**Background**

Builders of model helicopters set the pitch of the main blades before flying. Both blades must match, and by eye that is guesswork. They need a digital pitch gauge: a hand tool that grips a blade by its edges and shows the angle of its chord. The angle reader should also work alone on other parts of the model.

**Goals**

- Show ±90° in steps of 0.1°, right to within 0.3°, with zero and hold functions.
- Grip blades of 25 to 60 mm chord and up to 7.5 mm thick, without marking them.
- Open with the fingers, at 5 N or less on each side, 20,000 times.
- Let the reader come off by hand, at a pull of 3 to 10 N, and go back without adjustment.
- Be readable at dusk.
- Measure linkages up to 80 mm long, to a millimetre.

**Constraints**

- At most 120 x 60 x 20 mm, and 50 g with cells, so that it does not twist the blade.
- 80 hours with the display lit, on cells sold in any shop. A child must not reach them without a tool.
- Survive a finger's full push of 50 N on the reader or the grips.
- 0 to 40 °C, workshop and field dust, no rain.
- 20,000 a year, at a works cost of 9 euros or less.
- We mould plastics and rubber, press and fold sheet metal, turn small parts and assemble electronics. Suppliers offer die casting, extrusion, springs, plating, printing, die cutting, bare boards, glass and catalogue parts.

---

**What the blade asks for**

1. **Two notches on one line.** The chord runs from leading to trailing edge, so I hold both edges in 90° notches whose roots lie on the bar's centreline. The roots stand 19.6 mm apart at rest and 70.6 mm fully open, which covers 25 to 60 mm with room for round edges. The blade passes through a slot 8.8 mm wide.

2. **Two free jaws.** A pinion and racks would keep the blade centred. But the angle depends only on the line between the roots, so centring would buy nothing for its extra pieces. Each jaw gets its own spring.

3. **Extension springs beside the slot.** Compression springs with the same wire and coils, behind the jaws, need room for their solid length, 45 x 0.3 = 13.5 mm. For a 60 mm chord the bar would then be 2 x (30 + 13.6 + 13.5 + 1.5) = 117 mm long, almost the whole limit. Extension springs lie in one rail, alongside the travel. The bar can be 108 mm, which carries a 100 mm rule, and each jaw travels 25.5 mm.

4. **Spring force.** Music wire of 0.3 mm, 3.2 mm outside, gives 80,000 x 0.3⁴ / (8 x 2.9³ x 45) = 0.074 N/mm. With 0.4 N of initial tension, the pull is 0.4 + 0.074 x 4.5 = 0.7 N at rest and 0.4 + 0.074 x 30 = 2.6 N fully open. On a level 25 mm blade the gauge's weight of about 0.4 N, shared by two 45° cheeks, tries to open each jaw with 0.2 N, against 0.9 N.

**Keeping the chord's line true**

5. **A bar in two halves.** The sliders' wings run in a groove under lips on both faces. In one piece that groove would need side cores. Split 4 mm behind the front face, each half opens toward the seam. Only the front frame guides the sliders' necks, at 0.1 mm a side; the rear slot is 0.2 mm wider.

6. **Jaw and slider apart.** The jaw's plate is 15.2 mm wide, the neck 8.6 mm and the wings 11 mm, so one piece could not enter the slot. The slider is acetal, for low friction. It takes the jaw on either face, so one shape serves both ends. The second is turned over, which puts both springs in the same rail. Pulling off centre, they cock the two necks in mirror image, and both notches lean to the same side.

7. **Crush ribs on the jaw's key.** A 5 x 4 mm key with 0.1 mm a side could turn by about 0.1 / 1.9 = 3° as its screw is driven. The notch root, 4.8 mm away, would shift 0.25 mm, or 0.4° on a 35 mm chord. Four small ribs, 0.03 to 0.04 mm tight a side, centre the key.

**A head that comes back to the same angle**

8. **Beside the bar.** Over the slot, the head would block the blade. At the bar's end, the sliders' 2 x (30 + 13.6) = 87 mm and a 33 mm head use up 120 mm before any end walls. Beside the bar the whole is 52.2 mm wide.

9. **Magnets and an edge, not a dovetail.** A dovetail with 0.1 mm a side could turn by 0.2 / 50.6 = 0.2°, most of the allowance. Instead, the head's two end walls rest against the bar's straight edge, 50.6 mm apart. Two pairs of 6 mm magnets hold the head down. Those in the tab sit 1 mm nearer the bar, and so also draw the head against that edge. Two studs place it along the bar and leave 0.7 mm free across it.

10. **A thick tab.** A 50 N push on the middle of the head acts 13.7 mm from the bar's edge. On a 52 x 2.5 mm tab, less a magnet pocket, that gives 685 / 48.7 = 14 MPa. A plain 1.5 mm tab would bear 685 / 19.5 = 35 MPa, and leave no floor under the 1.5 mm magnets.

**Reading it at any angle, and at dusk**

11. **Two axes of gravity.** Near 90° a single axis changes by only 1.5 millionths of gravity for 0.1°. A three-axis accelerometer gives the arctangent of two readings, and needs to resolve 1.7 thousandths.

12. **Segment glass and one lamp.** The controller's ports drive a three-digit glass, which saves a driver chip. A 3.1 mm elastomer strip, squeezed to 2.7 mm, joins glass and board. A grooved acrylic guide spreads one lamp's light behind the digits.

13. **Two CR2032 cells.** At 0.011 W and 3 V the draw is 3.7 mA. One cell of 220 mAh would last 59 hours; two give 119 hours nominally. Two AAA cells weigh about 17 g more than the coin cells, and would bring the estimated 44 g to 61 g.

14. **A cover that needs a screwdriver.** Two tongues hook inside the rear case, and a captive M1.6 screw in a brass insert holds the other side.

**What 20,000 a year and 9 euros ask of each piece**

- Cases, cover and jaws: injection-moulded ABS, tough and cheap. Simple two-part moulds need draft and no undercuts. Most skins are 1.2 to 1.5 mm.
- Frames: injection-moulded polycarbonate with 20% glass, for the 50 N push, in the same kind of mould. The front frame's pilot holes are 0.85 x 1.7 = 1.45 mm wide. At the 1.35 mm that suits ABS, the screws could crack its bosses.
- Sliders: injection-moulded acetal.
- Keypad: compression-moulded silicone, three keys on one mat.
- Light guide: injection-moulded acrylic from a polished tool.
- Overlay, tape, reflector and diffuser: die-cut sheet. One die cuts both films.
- Cell contacts: stamped 301 spring steel, nickel-plated, with bend radii of four thicknesses.
- Springs: coiled to order.
- Board: 1 mm FR4, its components (not modelled yet) on the front and the cell contacts on the back.
- Bought: glass, elastomer strip, cells, magnets, insert, cover screw and 13 thread-forming screws of 1.7 mm.

**Order of assembly**

1. Solder the contacts to the board in a jig, and stick on the reflector.
2. Set the insert and glue two magnets into the rear case.
3. Lay the front case face down. Load keypad, display, elastomer strip, diffuser and light guide.
4. Add the board and its screw, then the rear case and four screws.
5. Stick on tape and overlay. Fit cells, cover and cover screw.
6. Glue two magnets into the rear frame's tab.
7. Hook a spring on each slider, lay both in the front frame, and draw the springs over their posts.
8. Close the bar with the rear frame and six screws.
9. Press in the jaws and screw them from behind. Set the head on the tab and calibrate.

**Against the brief**

- ±90° in 0.1° steps, zero and hold: three digits and three keys provide for them, but the glass must also be ordered with a minus sign; resolution to be tested.
- Within 0.3°: to be tested. A 0.1 mm error at the seat is 0.11°, and I estimate up to 0.14° from the jaws. That leaves only 0.05° for the sensor, whose drift over 0 to 40 °C must be worked out and compensated.
- Chord and thickness: met, 19.6 to 70.6 mm between roots for 25 to 60 mm, and an 8.8 mm slot for 7.5 mm.
- No marks on the blade: to be tested; the springs pull at most 2.6 N.
- Opening force: to be tested. I estimate up to 4 N with friction, and nearly 5 N if the grooves are dirty.
- 20,000 openings: to be tested. The hooks see 32 x 2.6 x 1.45 / (π x 0.3³) = 1,420 MPa before curvature is counted. For long life, handbooks allow about half the wire's strength, or 1,300 MPa, so the hooks must be coiled closer to their 1.5 mm pegs.
- Head's pull-off, and its return without adjustment: to be tested. I estimate a pull of 8.8 N.
- Dusk reading: to be tested.
- Linkages: met, 100 mm rule in millimetres for 80 mm.
- Size: met, 108 x 52.2 x 16 mm over the keys, within 120 x 60 x 20 mm.
- Mass: to be weighed; estimated at 44 g.
- Cells from any shop: met, two CR2032.
- 80 hours: to be tested; 119 hours nominal. Each cell gives nearly 2 mA, far above the 0.2 mA or so at which its 220 mAh is rated. Under 80 x 3.7 / 2 = 148 mAh each, the lamp must draw less.
- Child access: to be tested. The cover needs a screwdriver, but must also stay shut when the head is dropped.
- 50 N push: to be tested. At the head's outer edge the push gives 50 x 30.2 / 48.7 = 31 MPa in the tab, and with the bar held by its ends I expect local peaks of 50 to 65 MPa in the rails' notches. ABS bears only about 45 MPa and may yield there, so both frames are polycarbonate with 20% glass. It bears about 100 MPa, or 100 / 65 = 1.5 times the highest peak. ABS would sag about 5 mm; by the two plastics' stiffness in GPa, these frames should sag 5 x 2.3 / 5.5 = 2 mm. The weld lines round the slot will be weaker than the rest, so the gates must keep them out of the notches. Still to be worked out is the push on the window's 0.5 mm sheet, and on the grips' keys, screws and stops. The push, the opening force, the sliders' wear over 20,000 openings, the mass and the cost must be checked with these frames.
- 0 to 40 °C and dust: to be tested. The cases lap, but nothing is sealed.
- 20,000 a year: the processes suit it, but cycle and assembly times aren't worked out yet.
- Works cost: not costed. One jaw and one slider for both ends, moulds without side cores and no display driver serve it.

Two more weak spots stay open. A hard knock can twist the head on its magnets by nearly 1°, against 0.3° allowed. The studs' 0.7 mm of play must shrink, or the buyer, not yet asked, must agree that the user presses it against the bar before zeroing. The tab and the rear frame's solid rail are 2.5 mm thick, and will cool more slowly than the other walls; their warp must be worked out with the mould.

design.py (build123d, millimetres) builds the pieces and their assembly, and ends with product, the parts list, where each made piece names the folder of its shop programs. Its other words: bodies: what moves as one, the first standing still; joins: how the copies of a body hold; joints: a tree, each at 0 in the pose drawn; holds_by: the pair that keeps a setting, or hand, or load; loose: taken away before the rest moves; stops: copies that meet at the end of a range; springs: their two ends; order: each copy with the way it comes from, and how far; show: about six seconds of the product at work; stands: false if it is held, hung or bolted down; limbs: a latch, tab or flap that bends as part of its piece; yearly: how many are made in a year; spec: the ratings, loads, sizes and flows of such a product; turn: leaves its place by turning; lead: screwed in along its way.

FILE: design.py
"""Digital pitch gauge: an inclinometer head on a slotted blade holder with two sprung jaws.

In the pieces, x runs along the bar, y toward the head, and z out of the bar's face.
"""
from math import cos, degrees, radians, sin, tan

from build123d import *


DRAFT, FINE_DRAFT = 1, 0.5
PLAY = 0.2  # a side, where mouldings run
FIT = 0.1  # a side, where mouldings locate

# Screws and magnets
SCREW_D, SCREW_PITCH, SHORT_SCREW, LONG_SCREW = 1.7, 0.6, 4.5, 6
SCREW_HEAD_D, SCREW_HEAD_H = 3, 0.6
PILOT_D, PILOT_SPARE, CLEAR_D, BOSS_D = 1.35, 0.5, 2, 3.6
FRAME_PILOT_D = 1.45  # wider, so that the screws do not crack the glass-filled bosses
SINK_D, SINK_DEPTH, SINK_FLOOR = 3.4, SCREW_HEAD_H, 0.9
MAGNET_D, TAB_MAGNET_H, HEAD_MAGNET_H, MAGNET_PITCH = 6, 1.5, 3, 19.8
MAGNET_BIAS = 1  # the tab's magnets lie nearer the bar, and draw the head against its edge

# Bar
BAR_L, BAR_W, BAR_T, BAR_R, BAR_EDGE, BAR_DRAFT = 108, 22, 6.5, 3, 0.8, 3
SEAM_Z = -4  # where the frames meet
SLOT_L, SLOT_W, SLOT_CUT_L, SLOT_CUT_W, SLOT_R, SLOT_EDGE = 96.4, 8.8, 3, 1.25, 1, 0.7
SCALE_L, TICK_Y, TICK_W, TICK_SHORT, TICK_MID, TICK_LONG = 100, -9.7, 0.4, 1.3, 1.7, 2.3
LIP, WALL, RIB = 2.2, 1.5, 1
GROOVE_Y, CHANNEL_W, STOP_W, POST_X, POST_D = 5.7, 3.5, 2, 3.6, 1.5
CHANNEL_Y = WALL + CHANNEL_W / 2 - BAR_W / 2  # both springs lie in the rail that bears the rule
RAIL_Y = (GROOVE_Y + BAR_W / 2) / 2  # the other rail carries the head
CORE_L, CORE_W, CORE_COUNT, RAIL_SCREWS = 3.2, 2.5, 12, (-5, 0, 5)  # its pockets each side, and those that give way to screws
MID_Z = -BAR_T / 2
FRAME_SEAT_Z = -BAR_T + SINK_DEPTH
STUD_D, STUD_H, STUD_LEAD = SINK_D - 2 * FIT, 3.8, 0.3
STUD_FLOAT = 0.6  # the studs stand this far out along the head's slots, clear of their ends

# Jaws
JAW_IN, JAW_OUT, JAW_W, JAW_R, JAW_T, JAW_Z = 5.4, 23.4, 15.2, 9.9, 1.8, PLAY
NOTCH_X = 9.8
TRAVEL = 25.5
GRIP_R, GRIP_T, GRIP_ARC, GRIP_H, GRIP_SLOPE, GRIP_EDGE = 8.65, 2.2, 96, 4, 20, 0.85
ARROW_X, ARROW_L, ARROW_W, ARROW_H, ARROW_DRAFT = 12.9, 3.9, 5.8, 0.3, 25
NECK_IN, NECK_OUT, NECK_W, WING_W = 6.2, 19.4, SLOT_W - 2 * FIT, 2 * (GROOVE_Y - PLAY)
TENON_X, TENON_L, TENON_W, TENON_R, WEB_T, CORE_D = 14.6, 5, 4, 0.6, 1.2, 1.5
CRUSH, CRUSH_R, CRUSH_PITCH, CRUSH_LEAD = 0.05, 0.4, 3, 0.8  # ribs on the jaw's boss, this much tight a side
LUG_X, LUG_L, LUG_W, LUG_T, ARM_Y, ARM_W = 25.6, 2, 2.7, 1.3, -6.1, 1.6
SPRING_D, SPRING_WIRE, SPRING_COILS, SPRING_FREE = 3.2, 0.3, 45, 19.3  # extension spring
SPRING_X = POST_X - (POST_D + SPRING_WIRE) / 2
SPRING_L = LUG_X - POST_X + POST_D + SPRING_WIRE
TENON_Z = MID_Z + WEB_T / 2
END_BOSS_X = JAW_OUT + TRAVEL + BOSS_D / 2  # the end bosses stop the sliders
FRAME_SCREWS = [(END_BOSS_X, 0), (-END_BOSS_X, 0), (0, CHANNEL_Y), *[(n * (CORE_L + RIB), RAIL_Y) for n in RAIL_SCREWS]]

# Head, about its own middle
HEAD_Y, HEAD_L, HEAD_W, HEAD_R, HEAD_TOP, HEAD_BEVEL, HEAD_DRAFT = 24.7, 52, 33, 3.2, 8.6, 1.3, 1.5
OVERLAY_L, OVERLAY_W, OVERLAY_R, OVERLAY_T, RECESS = 47, 27.8, 1.4, 0.5, 0.6
TAPE_T = 0.1
WINDOW_X, WINDOW_Y, WINDOW_L, WINDOW_W, WINDOW_R = 1.6, 0.6, 31, 10.8, 0.2
BUTTON_Y, BUTTON_PITCH, BUTTON_L, BUTTON_W, BUTTON_R, BUTTON_EDGE, BUTTON_PROUD = -10.9, 12.5, 6.1, 2.6, 0.6, 0.4, 0.9
BUTTONS = [(i * BUTTON_PITCH, BUTTON_Y) for i in (-1, 0, 1)]
CASE_WALL, THIN_WALL, ROOT_R, RELIEF_W, RELIEF_DEPTH, RIB_PITCH = 1.4, 1.2, 0.5, 4, 0.6, 7.5
CEILING_Z = HEAD_TOP - RECESS - THIN_WALL
LEDGE_Y = BAR_W / 2 - HEAD_Y
CASE_SCREW_X, CASE_SCREW_Y = 21.6, 11.5
CASE_SCREWS = [(i * CASE_SCREW_X, WINDOW_Y + j * CASE_SCREW_Y) for j in (1, -1) for i in (1, -1)]
BOARD_SCREW = (0, 12.4)  # keeps the board from bowing under the connector
MAGNETS = [(0, WINDOW_Y + j * MAGNET_PITCH / 2) for j in (1, -1)]

# Display, keypad and board
LCD_L, LCD_W, LCD_LEDGE, PANE_T = 33, 13.8, 2.6, 1
GUIDE_T, GUIDE_R, GUIDE_GAP, LENS_R, LENS_DEPTH = 1.3, 0.5, 0.3, 2, 0.5
PRISM_PITCH, PRISM_COUNT, PRISM_FIRST, PRISM_LAST = 1, 31, 0.03, 0.2
FILM_L, FILM_W, FILM_T = 32.4, 13.2, 0.1  # reflector and diffuser
ZEBRA_W, ZEBRA_H = 2, 3.1  # free height, squeezed by 13%
ZEBRA_Y = WINDOW_Y + (LCD_W + LCD_LEDGE) / 2
FENCE_Y = WINDOW_Y + LCD_W / 2 + LCD_LEDGE + PLAY
LCD_Z = CEILING_Z - 2 * PANE_T
GUIDE_Z = LCD_Z - GUIDE_GAP - GUIDE_T
BOARD_L, BOARD_W, BOARD_T, BOARD_R = 48, 29, 1, 1.2
BOARD_TOP = GUIDE_Z - FILM_T
BOARD_Z = BOARD_TOP - BOARD_T
MAT_L, MAT_W, MAT_T, FOOT_D, NUB_D, PEG_D, PEG_L = 34, 5, 0.7, 3.2, 2, 1.4, 2
FEET = [-BUTTON_PITCH / 2, BUTTON_PITCH / 2]
SWITCH_H, SWITCH_STROKE, SWITCH_GAP = 1.6, 0.25, 0.25

# Cells, contacts and rear case
CELL_D, CELL_H, CELL_CAP_D, CELL_CAP_H = 20, 3.2, 17, 0.4  # IEC 60086 CR2032
WELL_X, WELL_D, WELL_H, WELL_WALL, WELL_LEDGE = 11.9, 20.3, 3.5, 1.6, 1.3  # for CR2032
WELLS = [(i * WELL_X, WINDOW_Y) for i in (1, -1)]
CELL_X = WELL_X - (WELL_D - CELL_D) / 2  # the side contact holds the cell against the well
BACK_Z = SEAM_Z + PLAY
CELL_Z = BACK_Z + WALL
TRAY_L, TRAY_W, TRAY_R, TRAY_TOP = 48.5, 29.5, 1.5, CELL_Z + WELL_H
CASE_SEAT_Z, POST_W = 0.6, 5.4
BAY_X, BAY_W, LIP_BAY_W, SHUT_OFF, BACKING_SLOPE = 20.4, 17.6, 7, 3, 8  # room for a side contact
COVER_D, COVER_WAIST, COVER_SCREW_Y = 21.4, 11.2, 3.1
EAR_Y, TONGUE_X, TONGUE_W, TONGUE_L, TONGUE_T, TONGUE_GAP, TONGUE_BAY_L = -11.5, 16.4, 3.4, 1.1, 1.2, 0.7, 8
CAPTIVE_D, CAPTIVE_PITCH, CAPTIVE_L, CAPTIVE_NECK_D, CAPTIVE_NECK_L = 1.6, 0.35, 4, 1.1, 1.8  # M1.6
INSERT_D, INSERT_L = 2.6, 3
# The leaves are bent further than they sit, by their FREE angles
MINUS_T, MINUS_BEND_R, PLUS_T, PLUS_BEND_R = 0.15, 0.6, 0.25, 1
MINUS_W, MINUS_R, MINUS_BASE, MINUS_ARM, MINUS_ANGLE, MINUS_FREE, MINUS_HOLE = 5, 1, 6, 10, 6, 6, 1.5
PLUS_W, PLUS_Z, PLUS_BEND, PLUS_ARM, PLUS_ANGLE, PLUS_FREE = 1.2, -0.35, 6, 9, 7, 6
PLUS_LIP_L, PLUS_LIP_W, PLUS_LIP_ANGLE = 1.4, 2.4, 45  # flares further than the free leaf stands in the well
PLUS_SLIT, BRIDGE_W, FOOT_W = 0.4, 0.6, 1.8
LEG_Y, LEG_W, LEG_L, LEG_R, LEG_HOLE = 7.6, 0.6, 1.7, 0.2, 0.8
PLUS_SHOULDER, PLUS_HEEL = BOARD_Z - PLUS_Z, LEG_Y + FOOT_W / 2
PLUS_X = CELL_X + CELL_D / 2 / cos(radians(PLUS_ANGLE)) + PLUS_BEND * tan(radians(PLUS_ANGLE))  # the leaf is a tangent to the cell
LEG_HOLES = [(i * (PLUS_X + PLUS_T / 2), WINDOW_Y + j * LEG_Y) for i in (1, -1) for j in (1, -1)]

FROM_X = (Align.MIN, Align.CENTER)
FROM_Y = (Align.CENTER, Align.MIN)
UP = (Align.CENTER, Align.CENTER, Align.MIN)
DOWN = (Align.CENTER, Align.CENTER, Align.MAX)
FLIP = Rot(180, 0, 0)
ENDS = [Rot(0, 0, 0), Rot(0, 0, 180)]


def level(z):
    return Plane.XY.offset(z)


def top_edges(part):
    return part.faces().sort_by(Axis.Z)[-1].outer_wire().edges()


def bottom_edges(part):
    return part.faces().sort_by(Axis.Z)[0].outer_wire().edges()


def slot_outline(width):
    with BuildSketch() as outline:
        Rectangle(SLOT_L, width)
        x, y = SLOT_L / 2, width / 2
        Polygon((x, y - SLOT_CUT_W), (x, y), (x - SLOT_CUT_L, y), align=None, mode=Mode.SUBTRACT)
        split(bisect_by=Plane.YZ)
        split(bisect_by=Plane.XZ, keep=Keep.BOTTOM)
        mirror(about=Plane.YZ)
        mirror(about=Plane.XZ)
        fillet(outline.vertices(), SLOT_R)
    return outline.sketch


def groove_outline():
    """The room between the frames' lips, for the sliders' wings. Its narrow middle is their inner stop."""
    length = BAR_L / 2 - WALL - FIT - JAW_IN
    with BuildSketch() as outline:
        Rectangle(2 * JAW_IN, SLOT_W + 2 * PLAY)
        with Locations((0, CHANNEL_Y)), GridLocations(2 * JAW_IN + length, 0, 2, 1):
            Rectangle(length, GROOVE_Y - CHANNEL_Y, align=FROM_Y)
    return outline.sketch


def channel_outline():
    """The room for the springs and the sliders' lugs."""
    with BuildSketch() as outline:
        with Locations((0, CHANNEL_Y)):
            Rectangle(BAR_L - 2 * WALL, CHANNEL_W)
        fillet(outline.vertices().group_by(Axis.Y)[0], RIB)
    return outline.sketch


def jaw_outline(width, start, end=JAW_OUT):
    """A band with a round outer end and the 90 degree blade notch."""
    with BuildSketch() as outline:
        with Locations((start, 0)):
            Rectangle(end - start, width, align=FROM_X)
        with Locations((JAW_OUT - JAW_R, 0)):
            with Locations((-JAW_R / 2, 0)):
                SlotCenterToCenter(JAW_R, 2 * JAW_R, mode=Mode.INTERSECT)
        Polygon((NOTCH_X, 0), (0, NOTCH_X), (0, -NOTCH_X), align=None, mode=Mode.SUBTRACT)
    return outline.sketch


def cover_outline(gap=0):
    """Two lobes, each with an ear that carries a tongue."""
    with BuildSketch() as outline:
        with GridLocations(2 * WELL_X, 0, 2, 1):
            Circle(COVER_D / 2 + gap)
        Rectangle(2 * WELL_X, COVER_WAIST + 2 * gap)
        fillet(outline.vertices().filter_by_position(Axis.X, -WELL_X, WELL_X), 1 - gap)
        with Locations((0, EAR_Y - gap)), GridLocations(2 * TONGUE_X, 0, 2, 1):
            Rectangle(TONGUE_W + 2 * (FIT + gap), COVER_D / 2, align=FROM_Y)
    return outline.sketch


def overlay_outline():
    with BuildSketch() as outline:
        RectangleRounded(OVERLAY_L, OVERLAY_W, OVERLAY_R)
        with Locations(*BUTTONS):
            RectangleRounded(BUTTON_L + 2 * PLAY, BUTTON_W + 2 * PLAY, BUTTON_R + PLAY, mode=Mode.SUBTRACT)
    return outline.sketch


def rebate(gap=0):
    """The room that the bar takes under the head's edge."""
    y, back = LEDGE_Y + gap, tan(radians(BAR_DRAFT))
    with BuildPart() as room:
        with BuildSketch(Plane.YZ) as section:
            Polygon((-HEAD_W, SEAM_Z), (y, SEAM_Z), (y - (PLAY - SEAM_Z) * back, PLAY), (-HEAD_W, PLAY), align=None)
            fillet(section.vertices().sort_by(Axis.X)[-2], BAR_EDGE)
        extrude(amount=HEAD_L, both=True)
    return room.part


def bays():
    """The openings in the cell wells' walls: for the side contacts, their lips, and the cover's tongues."""
    length = TRAY_L / 2 - THIN_WALL - BAY_X
    with BuildPart() as room:
        for x, y, size in ((BAY_X + length / 2, 0, (length + PLAY, BAY_W)), (TRAY_L / 2, 0, (2 * length, LIP_BAY_W)),
                           (TONGUE_X, EAR_Y - TONGUE_L - TONGUE_GAP + TONGUE_BAY_L / 2, (TONGUE_W + THIN_WALL, TONGUE_BAY_L))):
            with BuildSketch(Pos(0, WINDOW_Y + y, BOARD_Z) * FLIP):
                with GridLocations(2 * x, 0, 2, 1):
                    Rectangle(*size)
            extrude(amount=BOARD_Z - CELL_Z + FIT, taper=SHUT_OFF)
    return room.part


def make_front_frame():
    with BuildPart() as frame:
        with BuildSketch(level(SEAM_Z)):
            RectangleRounded(BAR_L, BAR_W, BAR_R)
        extrude(amount=-SEAM_Z, taper=BAR_DRAFT)
        fillet(top_edges(frame), BAR_EDGE)
        with BuildSketch(level(SEAM_Z)):
            add(groove_outline())
        extrude(amount=-LIP - SEAM_Z, taper=DRAFT, mode=Mode.SUBTRACT)
        with BuildSketch(level(SEAM_Z)):
            add(channel_outline())
            Rectangle(BOSS_D, BAR_W, mode=Mode.SUBTRACT)
            with Locations(*[(n * (CORE_L + RIB), RAIL_Y) for n in range(-CORE_COUNT, CORE_COUNT + 1) if n not in RAIL_SCREWS]):
                RectangleRounded(CORE_L, CORE_W, ROOT_R)  # the ribs between them stiffen the rail against twist
        extrude(amount=-WALL - SEAM_Z, taper=FINE_DRAFT, mode=Mode.SUBTRACT)
        with BuildSketch(level(-LIP)):
            add(slot_outline(SLOT_W))
        extrude(amount=LIP, taper=-DRAFT, mode=Mode.SUBTRACT)
        fillet(frame.faces().sort_by(Axis.Z)[-1].inner_wires()[0].edges(), SLOT_EDGE)
        # Posts for the springs' hooks
        with BuildSketch(level(-WALL)):
            with Locations((POST_X, CHANNEL_Y), (-POST_X, CHANNEL_Y)):
                Circle(POST_D / 2)
        extrude(amount=2 * WALL + FIT - BAR_T, taper=FINE_DRAFT)
        # Bosses, joined to the wall, whose ends enter the rear frame
        with BuildSketch(level(SEAM_Z)):
            with Locations(*ENDS), Locations((END_BOSS_X, 0)):
                Circle(BOSS_D / 2)
                Rectangle(BOSS_D / 2 + PLAY, BOSS_D, align=FROM_X)
                Rectangle(BOSS_D, STOP_W)  # flat faces for the sliders to meet
        extrude(amount=-LIP - SEAM_Z)
        with Locations(level(FRAME_SEAT_Z + SINK_FLOOR)), Locations(*FRAME_SCREWS):
            Cylinder(BOSS_D / 2, SEAM_Z - FRAME_SEAT_Z - SINK_FLOOR, align=UP)
        with BuildSketch(level(FRAME_SEAT_Z + SINK_FLOOR)):
            with Locations(*FRAME_SCREWS):
                Circle(FRAME_PILOT_D / 2)
        extrude(amount=SHORT_SCREW - SINK_FLOOR + PILOT_SPARE, taper=FINE_DRAFT, mode=Mode.SUBTRACT)
        # The rule's ticks: V grooves at each millimetre, longer at each half and whole centimetre
        for pitch, length in ((1, TICK_SHORT), (5, TICK_MID), (10, TICK_LONG)):
            with BuildSketch(Plane.XZ.offset(-TICK_Y)):
                with GridLocations(pitch, 0, SCALE_L // pitch + 1, 1):
                    RegularPolygon(TICK_W / 2, 4)
            extrude(amount=-length, mode=Mode.SUBTRACT)
    return frame.part


def make_rear_frame():
    with BuildPart() as frame:
        with BuildSketch(level(SEAM_Z)):
            RectangleRounded(BAR_L, BAR_W, BAR_R)
            RectangleRounded(HEAD_L, HEAD_Y + HEAD_W / 2, HEAD_R, align=FROM_Y)  # mounting tab
        extrude(amount=-BAR_T - SEAM_Z, taper=BAR_DRAFT)
        fillet(bottom_edges(frame), BAR_EDGE)
        with BuildSketch(level(SEAM_Z)):
            add(groove_outline())
        extrude(amount=-BAR_T + LIP - SEAM_Z, mode=Mode.SUBTRACT)
        with BuildSketch(level(SEAM_Z)):
            add(channel_outline())
        extrude(amount=-BAR_T + WALL - SEAM_Z, taper=FINE_DRAFT, mode=Mode.SUBTRACT)
        with BuildSketch(level(-BAR_T + LIP)):
            add(slot_outline(SLOT_W + 2 * FIT))  # the front frame alone guides the sliders
        extrude(amount=-LIP, taper=-DRAFT, mode=Mode.SUBTRACT)
        fillet(frame.faces().sort_by(Axis.Z)[0].inner_wires()[0].edges(), SLOT_EDGE)
        # The tab has two magnet pockets, and two studs that enter the head's slots. They place it along the bar,
        # and leave it free to seat on the bar's edge, which sets its angle
        with Locations((0, HEAD_Y - MAGNET_BIAS, SEAM_Z)), Locations(*MAGNETS):
            Cylinder(MAGNET_D / 2 + FIT, TAB_MAGNET_H, align=DOWN, mode=Mode.SUBTRACT)
        with Locations((0, HEAD_Y + STUD_FLOAT, SEAM_Z)), Locations(*CASE_SCREWS[:2]):
            Cone(STUD_D / 2, STUD_D / 2 - STUD_H * tan(radians(FINE_DRAFT)), STUD_H, align=UP)
        chamfer(frame.edges().group_by(Axis.Z)[-1], STUD_LEAD)
        # Boss sockets, screw holes and counterbores; those at the ends are long, to allow for shrinkage
        for d, z, depth in ((BOSS_D + 2 * FIT, FRAME_SEAT_Z + SINK_FLOOR, LIP), (CLEAR_D, FRAME_SEAT_Z, LIP), (SINK_D, -BAR_T, SINK_DEPTH)):
            with BuildSketch(level(z)):
                with Locations(*FRAME_SCREWS[:2]):
                    SlotCenterToCenter(2 * PLAY, d)
                with Locations(*FRAME_SCREWS[2:]):
                    Circle(d / 2)
            extrude(amount=depth, mode=Mode.SUBTRACT)
    return frame.part


def make_jaw():
    face_z, centre = JAW_Z + JAW_T, JAW_OUT - JAW_R
    with BuildPart() as grip:
        with BuildSketch(level(face_z)):
            with BuildLine(mode=Mode.PRIVATE):
                spine = CenterArc((centre, 0), GRIP_R, -GRIP_ARC / 2, GRIP_ARC)
            SlotArc(spine, GRIP_T)
        extrude(amount=GRIP_H + 1, taper=DRAFT)
        crest = Plane((centre + GRIP_R, 0, face_z + GRIP_H)).rotated((0, -GRIP_SLOPE, 0))
        split(bisect_by=crest, keep=Keep.BOTTOM)
        fillet(top_edges(grip), GRIP_EDGE)
    with BuildPart() as jaw:
        with BuildSketch(level(JAW_Z)):
            add(jaw_outline(JAW_W, JAW_IN))
        extrude(amount=JAW_T, taper=FINE_DRAFT)
        add(grip)
        with BuildSketch(level(face_z)):
            Polygon((ARROW_X, -ARROW_W / 2), (ARROW_X + ARROW_L, 0), (ARROW_X, ARROW_W / 2), align=None)
        extrude(amount=ARROW_H, taper=ARROW_DRAFT)
        # Boss that keys the jaw into its slider, and seats on the pocket's floor
        with BuildSketch(level(JAW_Z)):
            with Locations((TENON_X, 0)):
                RectangleRounded(TENON_L, TENON_W, TENON_R)
        extrude(amount=TENON_Z - JAW_Z, taper=FINE_DRAFT)
        # Crush ribs take the key's side play out, so that the screw's torque cannot skew the notch
        with Locations((TENON_X, 0, TENON_Z + CRUSH_LEAD)), GridLocations(CRUSH_PITCH, TENON_W + 2 * (FIT + CRUSH - CRUSH_R), 2, 2):
            Cylinder(CRUSH_R, JAW_Z - TENON_Z - CRUSH_LEAD, align=UP)
            Cone(CRUSH_R / 2, CRUSH_R, CRUSH_LEAD, align=DOWN)
        with Locations((TENON_X, 0, TENON_Z)):
            Cylinder(PILOT_D / 2, SHORT_SCREW - WEB_T + PILOT_SPARE, align=UP, mode=Mode.SUBTRACT)
    return jaw.part

def make_jaw_slider():
    """It takes the jaw on either face. Its one spring pulls off centre and cocks the neck against both sides of the slot,
    which takes the play out: both notches lean to the same side, and the chord stays parallel to the bar."""
    lug_z = BAR_T / 2 - WALL - PLAY
    with BuildPart() as slider:
        with BuildSketch():
            add(jaw_outline(WING_W, JAW_IN))
            with Locations((NECK_OUT, ARM_Y + ARM_W / 2)):
                Rectangle(LUG_X + LUG_L / 2 - NECK_OUT, ARM_W, align=FROM_X)
        extrude(amount=BAR_T / 2 - LIP - PLAY)
        with BuildSketch():
            add(jaw_outline(NECK_W, NECK_IN, NECK_OUT))
        extrude(amount=BAR_T / 2, taper=FINE_DRAFT)
        # A pocket for the jaw's boss or the screw's head, and holes that core out the notch's cheeks
        with BuildSketch(level(WEB_T / 2)):
            with Locations((TENON_X, 0)):
                RectangleRounded(TENON_L + 2 * FIT, TENON_W + 2 * FIT, TENON_R)
            with Locations((NOTCH_X + PLAY, 0)), GridLocations(0, SLOT_W / 2, 1, 2):
                Circle(CORE_D / 2)
        extrude(amount=BAR_T / 2, taper=-FINE_DRAFT, mode=Mode.SUBTRACT)
        mirror(about=Plane.XY)
        with Locations((TENON_X, 0)):
            Hole(CLEAR_D / 2)
        # A lug on the arm, with a peg for the spring's hook
        with Locations((LUG_X, ARM_Y, lug_z)):
            Box(LUG_L, LUG_W, LUG_T, align=(Align.CENTER, Align.MAX, Align.MAX))
        with Locations((LUG_X, CHANNEL_Y)):
            Cylinder(POST_D / 2, 2 * lug_z)
    return slider.part

def make_jaw_spring():
    loop = SPRING_D - SPRING_WIRE
    with BuildPart() as spring:
        with BuildSketch(level(0.75 * loop)):
            Circle(SPRING_D / 2)
            Circle(SPRING_D / 2 - SPRING_WIRE, mode=Mode.SUBTRACT)
        extrude(amount=SPRING_L - 1.5 * loop)
        with Locations((0, 0, loop / 2), (0, 0, SPRING_L - loop / 2)):
            Torus(loop / 2, SPRING_WIRE / 2, rotation=(90, 0, 0))
    return spring.part


def make_front_case():
    with BuildPart() as case:
        with BuildSketch(level(SEAM_Z)):
            RectangleRounded(HEAD_L, HEAD_W, HEAD_R)
        extrude(amount=HEAD_TOP - SEAM_Z, taper=HEAD_DRAFT)
        chamfer(top_edges(case), HEAD_BEVEL)
        with BuildSketch(level(SEAM_Z)):
            RectangleRounded(HEAD_L - 2 * CASE_WALL, HEAD_W - 2 * CASE_WALL, HEAD_R - CASE_WALL)
        extrude(amount=CEILING_Z - SEAM_Z, taper=HEAD_DRAFT, mode=Mode.SUBTRACT)
        fillet(case.edges().filter_by_position(Axis.Z, CEILING_Z - FIT, CEILING_Z + FIT), ROOT_R)
        with Locations((0, TRAY_W / 2, SEAM_Z)):
            Box(RELIEF_W, 2 * RELIEF_DEPTH, BOARD_Z - SEAM_Z, align=UP, mode=Mode.SUBTRACT)  # clears the rear case's gate
        add(rebate(), mode=Mode.SUBTRACT)
        with BuildSketch(level(HEAD_TOP)):
            RectangleRounded(OVERLAY_L + 2 * PLAY, OVERLAY_W + 2 * PLAY, OVERLAY_R + PLAY)
        extrude(amount=-RECESS, taper=DRAFT, mode=Mode.SUBTRACT)
        with BuildSketch(level(CEILING_Z)):
            with Locations((WINDOW_X, WINDOW_Y)):
                RectangleRounded(WINDOW_L, WINDOW_W, WINDOW_R)
            with Locations(*BUTTONS):
                RectangleRounded(BUTTON_L + 2 * PLAY, BUTTON_W + 2 * PLAY, BUTTON_R + PLAY)
        extrude(amount=THIN_WALL, taper=-DRAFT, mode=Mode.SUBTRACT)
        # Fence round display and connector, open at its ends for the lamp and the controller
        with BuildSketch(level(CEILING_Z)):
            with Locations((WINDOW_X, WINDOW_Y + LCD_LEDGE / 2)):
                pocket = LCD_L + 2 * PLAY, LCD_W + LCD_LEDGE + 2 * PLAY
                RectangleRounded(pocket[0] + 2 * THIN_WALL, pocket[1] + 2 * THIN_WALL, THIN_WALL)
                Rectangle(*pocket, mode=Mode.SUBTRACT)
                Rectangle(HEAD_L, LCD_W - RIB, mode=Mode.SUBTRACT)
        extrude(amount=BOARD_TOP + PLAY - CEILING_Z, taper=FINE_DRAFT)
        # Ribs that carry the connector's force from the fence to the wall
        with Locations((0, FENCE_Y + RIB / 2, CEILING_Z)), GridLocations(RIB_PITCH, 0, 5, 1):
            Box(RIB, HEAD_W / 2 - CASE_WALL - FENCE_Y - RIB / 2, CEILING_Z - LCD_Z, align=(Align.CENTER, Align.MIN, Align.MAX))
        with Locations(*[(x, BUTTON_Y, CEILING_Z) for x in FEET]):
            Cylinder(PEG_D / 2, PEG_L, align=DOWN)  # keypad pegs
        # Board bosses, tied to the walls
        with BuildSketch(level(CEILING_Z)):
            with Locations(*[Location((x, y), 0 if x > 0 else 180) for x, y in CASE_SCREWS]):
                Circle(BOSS_D / 2)
                Rectangle(HEAD_L / 2 - CASE_WALL - CASE_SCREW_X, RIB, align=FROM_X)
            with Locations(BOARD_SCREW):
                Circle(BOSS_D / 2)
                Rectangle(BOSS_D, HEAD_W / 2 - CASE_WALL - BOARD_SCREW[1], align=FROM_Y)
        extrude(amount=BOARD_TOP - CEILING_Z, taper=FINE_DRAFT)
        with Locations(level(BOARD_TOP)), Locations(*CASE_SCREWS, BOARD_SCREW):
            Cylinder(PILOT_D / 2, CASE_SEAT_Z + LONG_SCREW + PILOT_SPARE - BOARD_TOP, align=UP, mode=Mode.SUBTRACT)
    return case.part


def make_rear_case():
    # A tray inside the front case's rim, screwed down on the board
    wall_y = LEDGE_Y + PLAY + THIN_WALL
    with BuildPart() as case:
        with BuildSketch(level(TRAY_TOP)):
            RectangleRounded(TRAY_L, TRAY_W, TRAY_R)
        extrude(amount=BACK_Z - TRAY_TOP, taper=DRAFT)
        with BuildSketch(level(TRAY_TOP)):
            with Locations((0, wall_y)):
                Rectangle(TRAY_L - 2 * THIN_WALL, TRAY_W / 2 - THIN_WALL - wall_y, align=FROM_Y)
            with Locations(*CASE_SCREWS):
                RectangleRounded(POST_W, POST_W, RIB, mode=Mode.SUBTRACT)
        extrude(amount=CELL_Z - TRAY_TOP, taper=DRAFT, mode=Mode.SUBTRACT)
        # Wells for CR2032 cells: their rims back the board
        with BuildSketch(level(CELL_Z)):
            with Locations(*WELLS):
                Circle(WELL_D / 2 + WELL_WALL)
            with Locations((0, WINDOW_Y)):
                Rectangle(BOSS_D, COVER_WAIST)
            Rectangle(2 * (BAY_X + RIB), TRAY_W, mode=Mode.INTERSECT)
        extrude(amount=BOARD_Z - CELL_Z, taper=DRAFT)
        with Locations(level(TRAY_TOP)), Locations(*CASE_SCREWS):
            Cylinder(BOSS_D / 2 + PLAY, BOARD_Z - TRAY_TOP, align=UP)
        with BuildSketch(level(CELL_Z)):
            Rectangle(MAGNET_D + 2 * THIN_WALL, TRAY_W - THIN_WALL)  # cups for the magnets
        extrude(amount=BACK_Z + HEAD_MAGNET_H + THIN_WALL - CELL_Z, taper=DRAFT)
        with BuildSketch(level(TRAY_TOP)):
            with Locations(*WELLS):
                Circle(WELL_D / 2)
        extrude(amount=BACK_Z - TRAY_TOP, taper=-DRAFT, mode=Mode.SUBTRACT)
        with BuildSketch(level(TRAY_TOP)):
            with Locations(*WELLS):
                Circle(WELL_D / 2 - WELL_LEDGE)
            with Locations((0, WINDOW_Y)):
                Rectangle(2 * WELL_X, MINUS_W + WALL)  # clears the negative contact and its solder
        extrude(amount=BOARD_Z - TRAY_TOP, mode=Mode.SUBTRACT)
        add(rebate(PLAY), mode=Mode.SUBTRACT)
        add(bays(), mode=Mode.SUBTRACT)
        # Sloping ribs back the side contacts' roots, so that they cannot lean away from the cells
        x, run = TRAY_L / 2 - THIN_WALL + FIT, (TRAY_TOP - CELL_Z + FIT) * tan(radians(BACKING_SLOPE))
        for end in ENDS:
            with BuildSketch(Plane(Pos(0, WINDOW_Y) * end * Pos(0, PLUS_HEEL + RIB) * Plane.XZ.location)):
                Polygon((x, TRAY_TOP), (x - run, CELL_Z - FIT), (x, CELL_Z - FIT), align=None)
            extrude(amount=PLUS_HEEL + RIB - PLUS_BEND)
        with BuildSketch(level(BACK_Z)):
            with Locations((0, WINDOW_Y)):
                add(cover_outline(PLAY))
        extrude(amount=WALL, mode=Mode.SUBTRACT)
        # The magnets lie flush with the back
        with BuildSketch(level(BACK_Z)):
            with Locations(*MAGNETS):
                Circle(MAGNET_D / 2 + FIT)
        extrude(amount=HEAD_MAGNET_H, taper=FINE_DRAFT, mode=Mode.SUBTRACT)
        with Locations((0, WINDOW_Y + COVER_SCREW_Y, TRAY_TOP)):
            Hole(INSERT_D / 2)
        with BuildSketch(level(BACK_Z)):
            with Locations(*CASE_SCREWS):
                Circle(SINK_D / 2)
            with Locations(*CASE_SCREWS[:2]):
                Rectangle(SINK_D, SINK_D, align=FROM_Y)  # slots for the tab's studs, open to the tray's edge
        extrude(amount=CASE_SEAT_Z - BACK_Z, taper=FINE_DRAFT, mode=Mode.SUBTRACT)
        with Locations(*CASE_SCREWS):
            Hole(CLEAR_D / 2)
    return case.part


def make_cell_cover():
    # One flush door over both cells, with no nail notch: two tongues hook under the case's floor,
    # and the captive screw lifts the other side as it is undone
    with BuildPart() as cover:
        with BuildSketch():
            add(cover_outline())
        extrude(amount=WALL)
        with BuildSketch(level(WALL)):
            with Locations((0, EAR_Y - TONGUE_L)), GridLocations(2 * TONGUE_X, 0, 2, 1):
                Rectangle(TONGUE_W, TONGUE_W, align=FROM_Y)
            with Locations((0, -TONGUE_L)), GridLocations(2 * WELL_X, 0, 2, 1):
                Circle(WELL_D / 2, mode=Mode.SUBTRACT)  # clears the cell as the tongue is drawn out
        extrude(amount=TONGUE_T)
        with Locations(Pos(0, COVER_SCREW_Y) * FLIP):
            CounterBoreHole(PILOT_D / 2, SINK_D / 2, SCREW_HEAD_H)  # the screw's thread is turned through, and its neck stays in it
    return cover.part


def make_overlay():
    """Sheet that covers the face and the display."""
    with BuildPart() as overlay:
        with BuildSketch():
            add(overlay_outline())
        extrude(amount=OVERLAY_T)
    return overlay.part


def make_overlay_tape():
    # Double-sided tape, open over the display so that the window stays free of glue
    with BuildPart() as tape:
        with BuildSketch():
            add(overlay_outline())
            with Locations((WINDOW_X, WINDOW_Y)):
                RectangleRounded(WINDOW_L + 2 * PLAY, WINDOW_W + 2 * PLAY, ROOT_R, mode=Mode.SUBTRACT)
        extrude(amount=TAPE_T)
    return tape.part


def make_keypad():
    """Three keys on one mat, which stands on the board on two feet; z = 0 lies against the case."""
    with BuildPart() as keypad:
        with BuildSketch():
            with GridLocations(BUTTON_PITCH, 0, len(BUTTONS), 1):
                RectangleRounded(BUTTON_L, BUTTON_W, BUTTON_R)
        extrude(amount=HEAD_TOP + BUTTON_PROUD - CEILING_Z, taper=DRAFT)
        fillet(keypad.edges().group_by(Axis.Z)[-1], BUTTON_EDGE)
        with BuildSketch():
            RectangleRounded(MAT_L, MAT_W, 1)
        extrude(amount=-MAT_T)
        with Locations(*[(x, 0) for x in FEET]):
            Cylinder(FOOT_D / 2, CEILING_Z - BOARD_TOP + PLAY, align=DOWN)  # squeezed by the board
            Hole(PEG_D / 2)
        with GridLocations(BUTTON_PITCH, 0, len(BUTTONS), 1):
            Cylinder(NUB_D / 2, CEILING_Z - BOARD_TOP - SWITCH_H - SWITCH_GAP, align=DOWN)  # one over each switch
    return keypad.part


def make_display():
    with BuildPart() as display:
        Box(LCD_L, LCD_W, PANE_T, align=UP)
        with Locations((0, LCD_LEDGE / 2, PANE_T)):
            Box(LCD_L, LCD_W + LCD_LEDGE, PANE_T, align=UP)
    return display.part


def make_elastomer_connector():
    with BuildPart() as connector:
        Box(LCD_L, ZEBRA_W, ZEBRA_H, align=UP)
    return connector.part


def make_light_guide():
    """It lies dry between its two films, in the display's fence."""
    with BuildPart() as guide:
        with BuildSketch():
            RectangleRounded(LCD_L, LCD_W, GUIDE_R)
            with Locations((LCD_L / 2 + LENS_R - LENS_DEPTH, 0)):
                Circle(LENS_R, mode=Mode.SUBTRACT)  # spreads the lamp's light
        extrude(amount=GUIDE_T, taper=DRAFT)
        # V grooves in the back turn the light toward the display, and deepen away from the lamp to keep it even
        with BuildSketch(Plane.XZ):
            for n in range(PRISM_COUNT):
                with Locations((((PRISM_COUNT - 1) / 2 - n) * PRISM_PITCH, 0)):
                    RegularPolygon(PRISM_FIRST + (PRISM_LAST - PRISM_FIRST) * (n / (PRISM_COUNT - 1)) ** 3, 4)
        extrude(amount=LCD_W / 2 - GUIDE_R, both=True, mode=Mode.SUBTRACT)
    return guide.part


def make_reflector():
    with BuildPart() as reflector:
        with BuildSketch():
            RectangleRounded(FILM_L, FILM_W, GUIDE_R)
        extrude(amount=FILM_T)
    return reflector.part


def make_circuit_board():
    with BuildPart() as board:
        with BuildSketch():
            RectangleRounded(BOARD_L, BOARD_W, BOARD_R)
            with Locations(*CASE_SCREWS, BOARD_SCREW):
                Circle(CLEAR_D / 2, mode=Mode.SUBTRACT)
            with Locations(*LEG_HOLES):
                Circle(LEG_HOLE / 2, mode=Mode.SUBTRACT)
        extrude(amount=BOARD_T)
    return board.part


def make_negative_contact():
    """A base that is soldered to the board, and a leaf under each cell."""
    bend, angle = MINUS_BASE / 2, radians(MINUS_ANGLE)
    tip = (bend + MINUS_ARM * cos(angle), MINUS_ARM * sin(angle))
    with BuildPart() as contact:
        with BuildSketch(Plane.XZ):
            with BuildLine():
                FilletPolyline((-tip[0], tip[1]), (-bend, 0), (bend, 0), tip, radius=MINUS_BEND_R + MINUS_T)
                offset(amount=MINUS_T, side=Side.LEFT)
            make_face()
        extrude(amount=MINUS_W / 2, both=True)
        with BuildSketch():
            RectangleRounded(2 * tip[0], MINUS_W, MINUS_R)
            Circle(MINUS_HOLE / 2, mode=Mode.SUBTRACT)
        extrude(amount=MINUS_ARM, mode=Mode.INTERSECT)
    return contact.part


def make_positive_contact():
    """A leaf that bears on the cell's rim, midway between two solder legs: a bridge carries the far one."""
    leaf = Pos(PLUS_BEND, 0) * Rot(0, -PLUS_ANGLE, 0) * Pos(-PLUS_ARM, 0)
    with BuildPart() as contact:
        with BuildSketch(Plane.XZ):
            with BuildLine():
                FilletPolyline((leaf.position.X, leaf.position.Z), (PLUS_BEND, 0), (PLUS_HEEL, 0), radius=PLUS_BEND_R)
                offset(amount=PLUS_T, side=Side.LEFT)
            make_face()
        extrude(amount=-PLUS_W)
        with BuildSketch() as root:
            with Locations((0, PLUS_W + PLUS_SLIT)):
                Rectangle(2 * LEG_Y, BRIDGE_W, align=FROM_Y)
            for x, y in ((LEG_Y, 0), (-LEG_Y, PLUS_W + PLUS_SLIT)):
                with Locations((x, y)):
                    Rectangle(FOOT_W, PLUS_SHOULDER - y, align=FROM_Y)
                with Locations((x, PLUS_SHOULDER)):
                    Rectangle(LEG_W, LEG_L, align=FROM_Y)
            fillet(root.vertices().group_by(Axis.Y)[-1], LEG_R)
        extrude(amount=PLUS_T)
        # Lip that leads the cell in
        with BuildSketch(Plane(leaf * Plane.YZ.location)):
            with BuildLine():
                bend = JernArc((0, 0), (-1, 0), PLUS_BEND_R + PLUS_T, -PLUS_LIP_ANGLE)
                PolarLine(bend @ 1, PLUS_LIP_L, direction=bend % 1)
                offset(amount=PLUS_T, side=Side.RIGHT)
            make_face()
        extrude(amount=PLUS_LIP_W)
    return contact.part


def make_cell():
    with BuildPart() as cell:
        Cylinder(CELL_D / 2, CELL_H - CELL_CAP_H, align=UP)
        fillet(cell.edges().filter_by(GeomType.CIRCLE), 0.3)
        Cylinder(CELL_CAP_D / 2, CELL_H, align=UP)
    return cell.part


def make_magnet(height):
    with BuildPart() as magnet:
        Cylinder(MAGNET_D / 2, height, align=UP)
        chamfer(magnet.edges().filter_by(GeomType.CIRCLE), 0.15)
    return magnet.part


def make_screw(length, d=SCREW_D):
    with BuildPart() as screw:
        Cylinder(SCREW_HEAD_D / 2, SCREW_HEAD_H, align=UP)
        fillet(top_edges(screw), 0.3)
        Cylinder(d / 2, length, align=DOWN)
        chamfer(bottom_edges(screw), 0.3)
        with BuildSketch(level(SCREW_HEAD_H)):
            Rectangle(1.7, 0.45)
            Rectangle(0.45, 1.7)
        extrude(amount=-SCREW_HEAD_H, taper=10, mode=Mode.SUBTRACT)
    return screw.part


def make_cover_screw():
    with BuildPart() as screw:
        add(make_screw(CAPTIVE_L, CAPTIVE_D))
        with BuildSketch():
            Circle(CAPTIVE_D)
            Circle(CAPTIVE_NECK_D / 2, mode=Mode.SUBTRACT)
        extrude(amount=-CAPTIVE_NECK_L, mode=Mode.SUBTRACT)
    return screw.part


def make_cover_insert():
    with BuildPart() as insert:
        Cylinder(INSERT_D / 2, INSERT_L, align=DOWN)
        Hole(CAPTIVE_D / 2)
    return insert.part


BAR = Location(Plane((0, 0, BAR_L / 2), x_dir=(0, 0, 1), z_dir=(0, -1, 0)))
HEAD = BAR * Pos(0, HEAD_Y)
SLIDERS = [BAR * Pos(0, 0, MID_Z) * Rot(0, turn, 0) for turn in (0, 180)]  # the second is turned over, so both lugs lie in one rail
COVER = HEAD * Pos(0, WINDOW_Y, BACK_Z)
SIDE_CONTACT = Location(Plane((PLUS_X, 0, PLUS_Z), x_dir=(0, 1, 0), z_dir=(1, 0, 0)))

if __name__ == "__main__":
    jaw, slider, spring = make_jaw(), make_jaw_slider(), make_jaw_spring()
    cell, side_contact, film = make_cell(), make_positive_contact(), make_reflector()
    tab_magnet, head_magnet = make_magnet(TAB_MAGNET_H), make_magnet(HEAD_MAGNET_H)
    short_screw, long_screw = make_screw(SHORT_SCREW), make_screw(LONG_SCREW)
    assembly = Compound(children=[
        BAR * make_rear_frame(),  # Rear frame-1
        BAR * make_front_frame(),  # Front frame-1
        *[BAR * end * jaw for end in ENDS],  # Jaw
        *[place * slider for place in SLIDERS],  # Jaw slider
        *[place * Pos(SPRING_X, CHANNEL_Y) * Rot(0, 90, 90) * spring for place in SLIDERS],  # Jaw spring
        *[BAR * Pos(x, y, FRAME_SEAT_Z) * FLIP * short_screw for x, y in FRAME_SCREWS],  # Short screw
        *[BAR * end * Pos(TENON_X, 0, TENON_Z - WEB_T) * FLIP * short_screw for end in ENDS],  # Short screw
        *[HEAD * Pos(x, y - MAGNET_BIAS, SEAM_Z - TAB_MAGNET_H) * tab_magnet for x, y in MAGNETS],  # Tab magnet
        HEAD * make_front_case(),  # Front case-1
        HEAD * Pos(0, 0, HEAD_TOP - RECESS) * make_overlay_tape(),  # Overlay tape-1
        HEAD * Pos(0, 0, HEAD_TOP - OVERLAY_T) * make_overlay(),  # Overlay-1
        HEAD * Pos(0, BUTTON_Y, CEILING_Z) * make_keypad(),  # Keypad-1
        HEAD * Pos(WINDOW_X, WINDOW_Y, LCD_Z) * make_display(),  # Display-1
        HEAD * Pos(WINDOW_X, ZEBRA_Y, BOARD_TOP) * make_elastomer_connector(),  # Elastomer connector-1
        HEAD * Pos(WINDOW_X, WINDOW_Y, GUIDE_Z + GUIDE_T) * film,  # Diffuser-1
        HEAD * Pos(WINDOW_X, WINDOW_Y, GUIDE_Z) * make_light_guide(),  # Light guide-1
        HEAD * Pos(WINDOW_X, WINDOW_Y, BOARD_TOP) * film,  # Reflector-1
        HEAD * Pos(0, 0, BOARD_Z) * make_circuit_board(),  # Circuit board-1
        HEAD * Pos(0, WINDOW_Y, BOARD_Z) * FLIP * make_negative_contact(),  # Negative contact-1
        *[HEAD * Pos(0, WINDOW_Y) * end * SIDE_CONTACT * side_contact for end in ENDS],  # Positive contact
        HEAD * Pos(*BOARD_SCREW, BOARD_Z) * FLIP * short_screw,  # Short screw
        HEAD * make_rear_case(),  # Rear case-1
        *[HEAD * Pos(x, y, BACK_Z) * head_magnet for x, y in MAGNETS],  # Head magnet
        *[HEAD * Pos(x, y, CASE_SEAT_Z) * FLIP * long_screw for x, y in CASE_SCREWS],  # Long screw
        *[HEAD * Pos(0, WINDOW_Y) * end * Pos(CELL_X, 0, CELL_Z) * cell for end in ENDS],  # Cell
        COVER * make_cell_cover(),  # Cell cover-1
        COVER * Pos(0, COVER_SCREW_Y, WALL) * FLIP * make_cover_insert(),  # Cover insert-1
        COVER * Pos(0, COVER_SCREW_Y, SCREW_HEAD_H) * FLIP * make_cover_screw(),  # Cover screw-1
    ])


def at(x, y, z):
    return list((BAR * Pos(x, y, z)).position)


def copies(name, *numbers):
    return [f"{name}-{n}" for n in numbers]


def made(folder, material, finish, **more):
    return {"folder": folder, "material": material, "finish": finish, **more}


def bought_screw(length):
    return {"bought": f"wafer-head thread-forming screw {SCREW_D} x {length}, cross recess", "material": "steel", "finish": "blackened steel",
            "threads": [{"male": True, "d": SCREW_D, "pitch": -SCREW_PITCH, "from": [0, 0, 0], "to": [0, 0, -length]}]}


def put(names, side, travel=20):
    return {"put": names, "from": side, "travel": travel}


FRONT, BACK = [0, -1, 0], [0, 1, 0]
BLACK = "#28272b plastic"
FINGER = 50  # newtons, a full push
JAWS = {"upper jaw": (1, 1), "lower jaw": (2, -1)}
KEYS = dict(zip(("power key", "hold key", "zero key"), BUTTONS))
COVER_TILT = 7
KEY_ARM = (BUTTON_PITCH - FOOT_D) / 2
KEY_SWING = round(degrees((SWITCH_GAP + SWITCH_STROKE) / KEY_ARM), 1)

product = {
    "name": "Digital pitch gauge",
    "yearly": 20000,

    "stands": False,  # it is held in the hand, or hangs on the blade
    "pieces": {
        "Rear frame": made("rear_frame", "PC-GF20", BLACK),  # polycarbonate with 20% glass
        "Front frame": made("front_frame", "PC-GF20", BLACK),
        "Jaw": made("jaw", "ABS", BLACK),
        "Jaw slider": made("jaw_slider", "acetal (POM)", BLACK),
        "Jaw spring": made("jaw_spring", "spring steel", "steel"),
        "Front case": made("front_case", "ABS", BLACK),
        "Rear case": made("rear_case", "ABS", BLACK),
        "Cell cover": made("cell_cover", "ABS", BLACK),
        "Overlay": made("overlay", "PC", "#18181c clear"),  # clear sheet, printed black behind but for the window
        "Overlay tape": made("overlay_tape", "PET", BLACK),
        "Keypad": made("keypad", "silicone", "black rubber"),
        "Light guide": made("light_guide", "acrylic", "clear"),
        "Reflector": made("reflector", "PET", "white plastic"),
        "Diffuser": made("reflector", "PET", "#f0f0f0 clear"),  # matt film, cut on the reflector's die
        "Circuit board": made("circuit_board", "FR4", "green plastic"),  # green solder mask
        "Negative contact": made("negative_contact", "stainless spring steel 301", "nickel", flexible=True),
        "Positive contact": made("positive_contact", "stainless spring steel 301", "nickel", flexible=True),
        "Display": {"bought": "segment LCD glass 33 x 16.4, 3 digits, 1/3 duty, 1/2 bias, 2.7 V", "material": "glass", "grams": 2.5,
                    "finish": "#b2a694 plastic"},  # glass with polarisers and a half mirror
        "Elastomer connector": {"bought": f"sponge-sided zebra strip {LCD_L} x {ZEBRA_W} x {ZEBRA_H}", "material": "silicone", "finish": "pink rubber", "grams": 0.2},
        "Cell": {"bought": "CR2032 lithium coin cell 3 V", "material": "stainless steel", "finish": "stainless steel", "grams": 3},
        "Tab magnet": {"bought": f"MAGNET {MAGNET_D}x{TAB_MAGNET_H}"},
        "Head magnet": {"bought": f"MAGNET {MAGNET_D}x{HEAD_MAGNET_H}"},
        "Short screw": bought_screw(SHORT_SCREW),
        "Long screw": bought_screw(LONG_SCREW),
        "Cover insert": {"bought": f"INSERT M{CAPTIVE_D}x{INSERT_L}"},
        "Cover screw": {"bought": f"captive wafer-head screw M{CAPTIVE_D} x {CAPTIVE_L}, cross recess", "material": "steel", "finish": "blackened steel",
                        "threads": [{"male": True, "d": CAPTIVE_D, "pitch": CAPTIVE_PITCH, "from": [0, 0, -CAPTIVE_NECK_L], "to": [0, 0, -CAPTIVE_L]}]},
    },
    "bodies": {
        "holder": ["Rear frame-1", "Front frame-1"],
        **{name: [f"Jaw-{n}", f"Jaw slider-{n}", f"Short screw-{6 + n}"] for name, (n, _) in JAWS.items()},
        "head": ["Front case-1", "Overlay tape-1", "Overlay-1", "Keypad-1", "Display-1", "Elastomer connector-1", "Diffuser-1", "Light guide-1", "Reflector-1",
                 "Circuit board-1", "Negative contact-1", *copies("Positive contact", 1, 2), "Rear case-1", *copies("Head magnet", 1, 2),
                 *copies("Long screw", 1, 2, 3, 4), *copies("Cell", 1, 2), "Cell cover-1", "Cover insert-1", "Cover screw-1", "Short screw-9"],
    },
    "joins": [
        *[[name, "Rear frame-1", "glue"] for name in copies("Tab magnet", 1, 2)],
        *[[name, "Rear case-1", "glue"] for name in copies("Head magnet", 1, 2)],
        *[[name, "Circuit board-1", "solder"] for name in ["Negative contact-1", *copies("Positive contact", 1, 2)]],  # in one jig, which stands them square
        *[["Overlay tape-1", name, "glue"] for name in ("Overlay-1", "Front case-1")],
        ["Reflector-1", "Circuit board-1", "glue"],  # by its adhesive backing
        ["Cover insert-1", "Rear case-1", "press"],  # heat-set
    ],
    "joints": [
        *[{"name": name, "type": "slide", "on": "holder", "moves": name, "at": at(way * TENON_X, 0, MID_Z), "axis": [0, 0, way], "range": [0, TRAVEL]}
          for name, (_, way) in JAWS.items()],
        {"name": "head", "type": "slide", "on": "holder", "moves": "head", "at": at(0, HEAD_Y, SEAM_Z), "axis": FRONT, "range": [0, 20],
         "loose": True, "holds_by": ["Head magnet-1", "Tab magnet-1"]},  # both pairs of magnets hold it, and it comes right off
    ],
    "stops": [{"joint": name, "at": end, "between": [f"Jaw slider-{n}", "Front frame-1"]} for name, (n, _) in JAWS.items() for end in (0, TRAVEL)],
    "springs": [{"copy": f"Jaw spring-{n}", "from": ["holder", at(way * SPRING_X, CHANNEL_Y, MID_Z)], "to": [name, at(way * (SPRING_X + SPRING_L), CHANNEL_Y, MID_Z)]}
                for name, (n, way) in JAWS.items()],
    "limbs": [{"name": name, "of": "Keypad-1", "box": [[x - KEY_ARM + FIT, -MAT_W, -BAR_T], [x + KEY_ARM - FIT, MAT_W, BAR_T]],
               "at": at(x - KEY_ARM, HEAD_Y + BUTTON_Y, CEILING_Z), "axis": [-1, 0, 0], "range": [0, KEY_SWING]} for name, (x, _) in KEYS.items()],
    "order": [
        {"group": "board", "steps": [{"put": ["Circuit board-1"]}, put(["Negative contact-1", *copies("Positive contact", 1, 2)], BACK), put(["Reflector-1"], FRONT)]},
        {"group": "back", "steps": [{"put": ["Rear case-1"]}, put(["Cover insert-1"], BACK), put(copies("Head magnet", 1, 2), BACK)]},
        {"group": "head", "steps": [
            {"put": ["Front case-1"]}, put(["Keypad-1", "Display-1"], BACK), put(["Elastomer connector-1"], BACK), put(["Diffuser-1"], BACK),
            put(["Light guide-1"], BACK), put(["@board"], BACK), put(["Short screw-9"], BACK), put(["@back"], BACK),
            put(copies("Long screw", 1, 2, 3, 4), BACK), put(["Overlay tape-1"], FRONT), put(["Overlay-1"], FRONT), put(copies("Cell", 1, 2), BACK),
            {"put": ["Cell cover-1"], "turn": {"at": at(0, HEAD_Y + WINDOW_Y - COVER_D / 2, CELL_Z), "axis": [0, 0, -1], "angle": COVER_TILT},
             "path": [[-TONGUE_L, TONGUE_L * tan(radians(COVER_TILT)), 0], [0, 20, 0]]},
            {**put(["Cover screw-1"], BACK), "lead": CAPTIVE_PITCH, "at": at(0, HEAD_Y + WINDOW_Y + COVER_SCREW_Y, BACK_Z)}]},
        {"group": "tab", "steps": [{"put": ["Rear frame-1"]}, put(copies("Tab magnet", 1, 2), FRONT)]},
        # Each spring is hooked on its slider's peg, laid with it in the front frame, and drawn over its post, where its own pull keeps it
        *[{"group": f"slider {n}", "steps": [{"put": [f"Jaw slider-{n}"]}, put([f"Jaw spring-{n}"], side)]} for n, side in ((1, BACK), (2, FRONT))],
        {"put": ["Front frame-1"]}, put(["@slider 1"], BACK), put(["@slider 2"], BACK),
        put(["@tab"], BACK), put(copies("Short screw", 1, 2, 3, 4, 5, 6), BACK),
        put(copies("Jaw", 1, 2), FRONT), put(copies("Short screw", 7, 8), BACK), put(["@head"], FRONT),
    ],
    "show": [
        {"move": {"power key": KEY_SWING}, "seconds": 0.3}, {"move": {"power key": 0}, "light": True, "seconds": 0.3},
        {"move": {"zero key": KEY_SWING}, "seconds": 0.3}, {"move": {"zero key": 0}, "seconds": 0.3},
        {"move": dict.fromkeys(JAWS, TRAVEL), "seconds": 1.2}, {"move": dict.fromkeys(JAWS, TRAVEL / 2), "seconds": 0.7},
        {"move": {"hold key": KEY_SWING}, "seconds": 0.3}, {"move": {"hold key": 0}, "seconds": 0.3},
        {"move": dict.fromkeys(JAWS, 0), "seconds": 0.7}, {"move": {"head": 20}, "seconds": 0.9}, {"move": {"head": 0}, "seconds": 0.9},
    ],
    "spec": {"volts": 3, "watts": 0.011, "celsius": [0, 40],
             "work": [{"drive": name, "by": "finger", "out": name, "travel": 25} for name in JAWS],
             "loads": [*[{"joint": name, "newtons": FINGER} for name in JAWS],
                       {"on": "Front case-1", "newtons": FINGER, "way": BACK, "at": at(0, HEAD_Y, HEAD_TOP)}]},
}
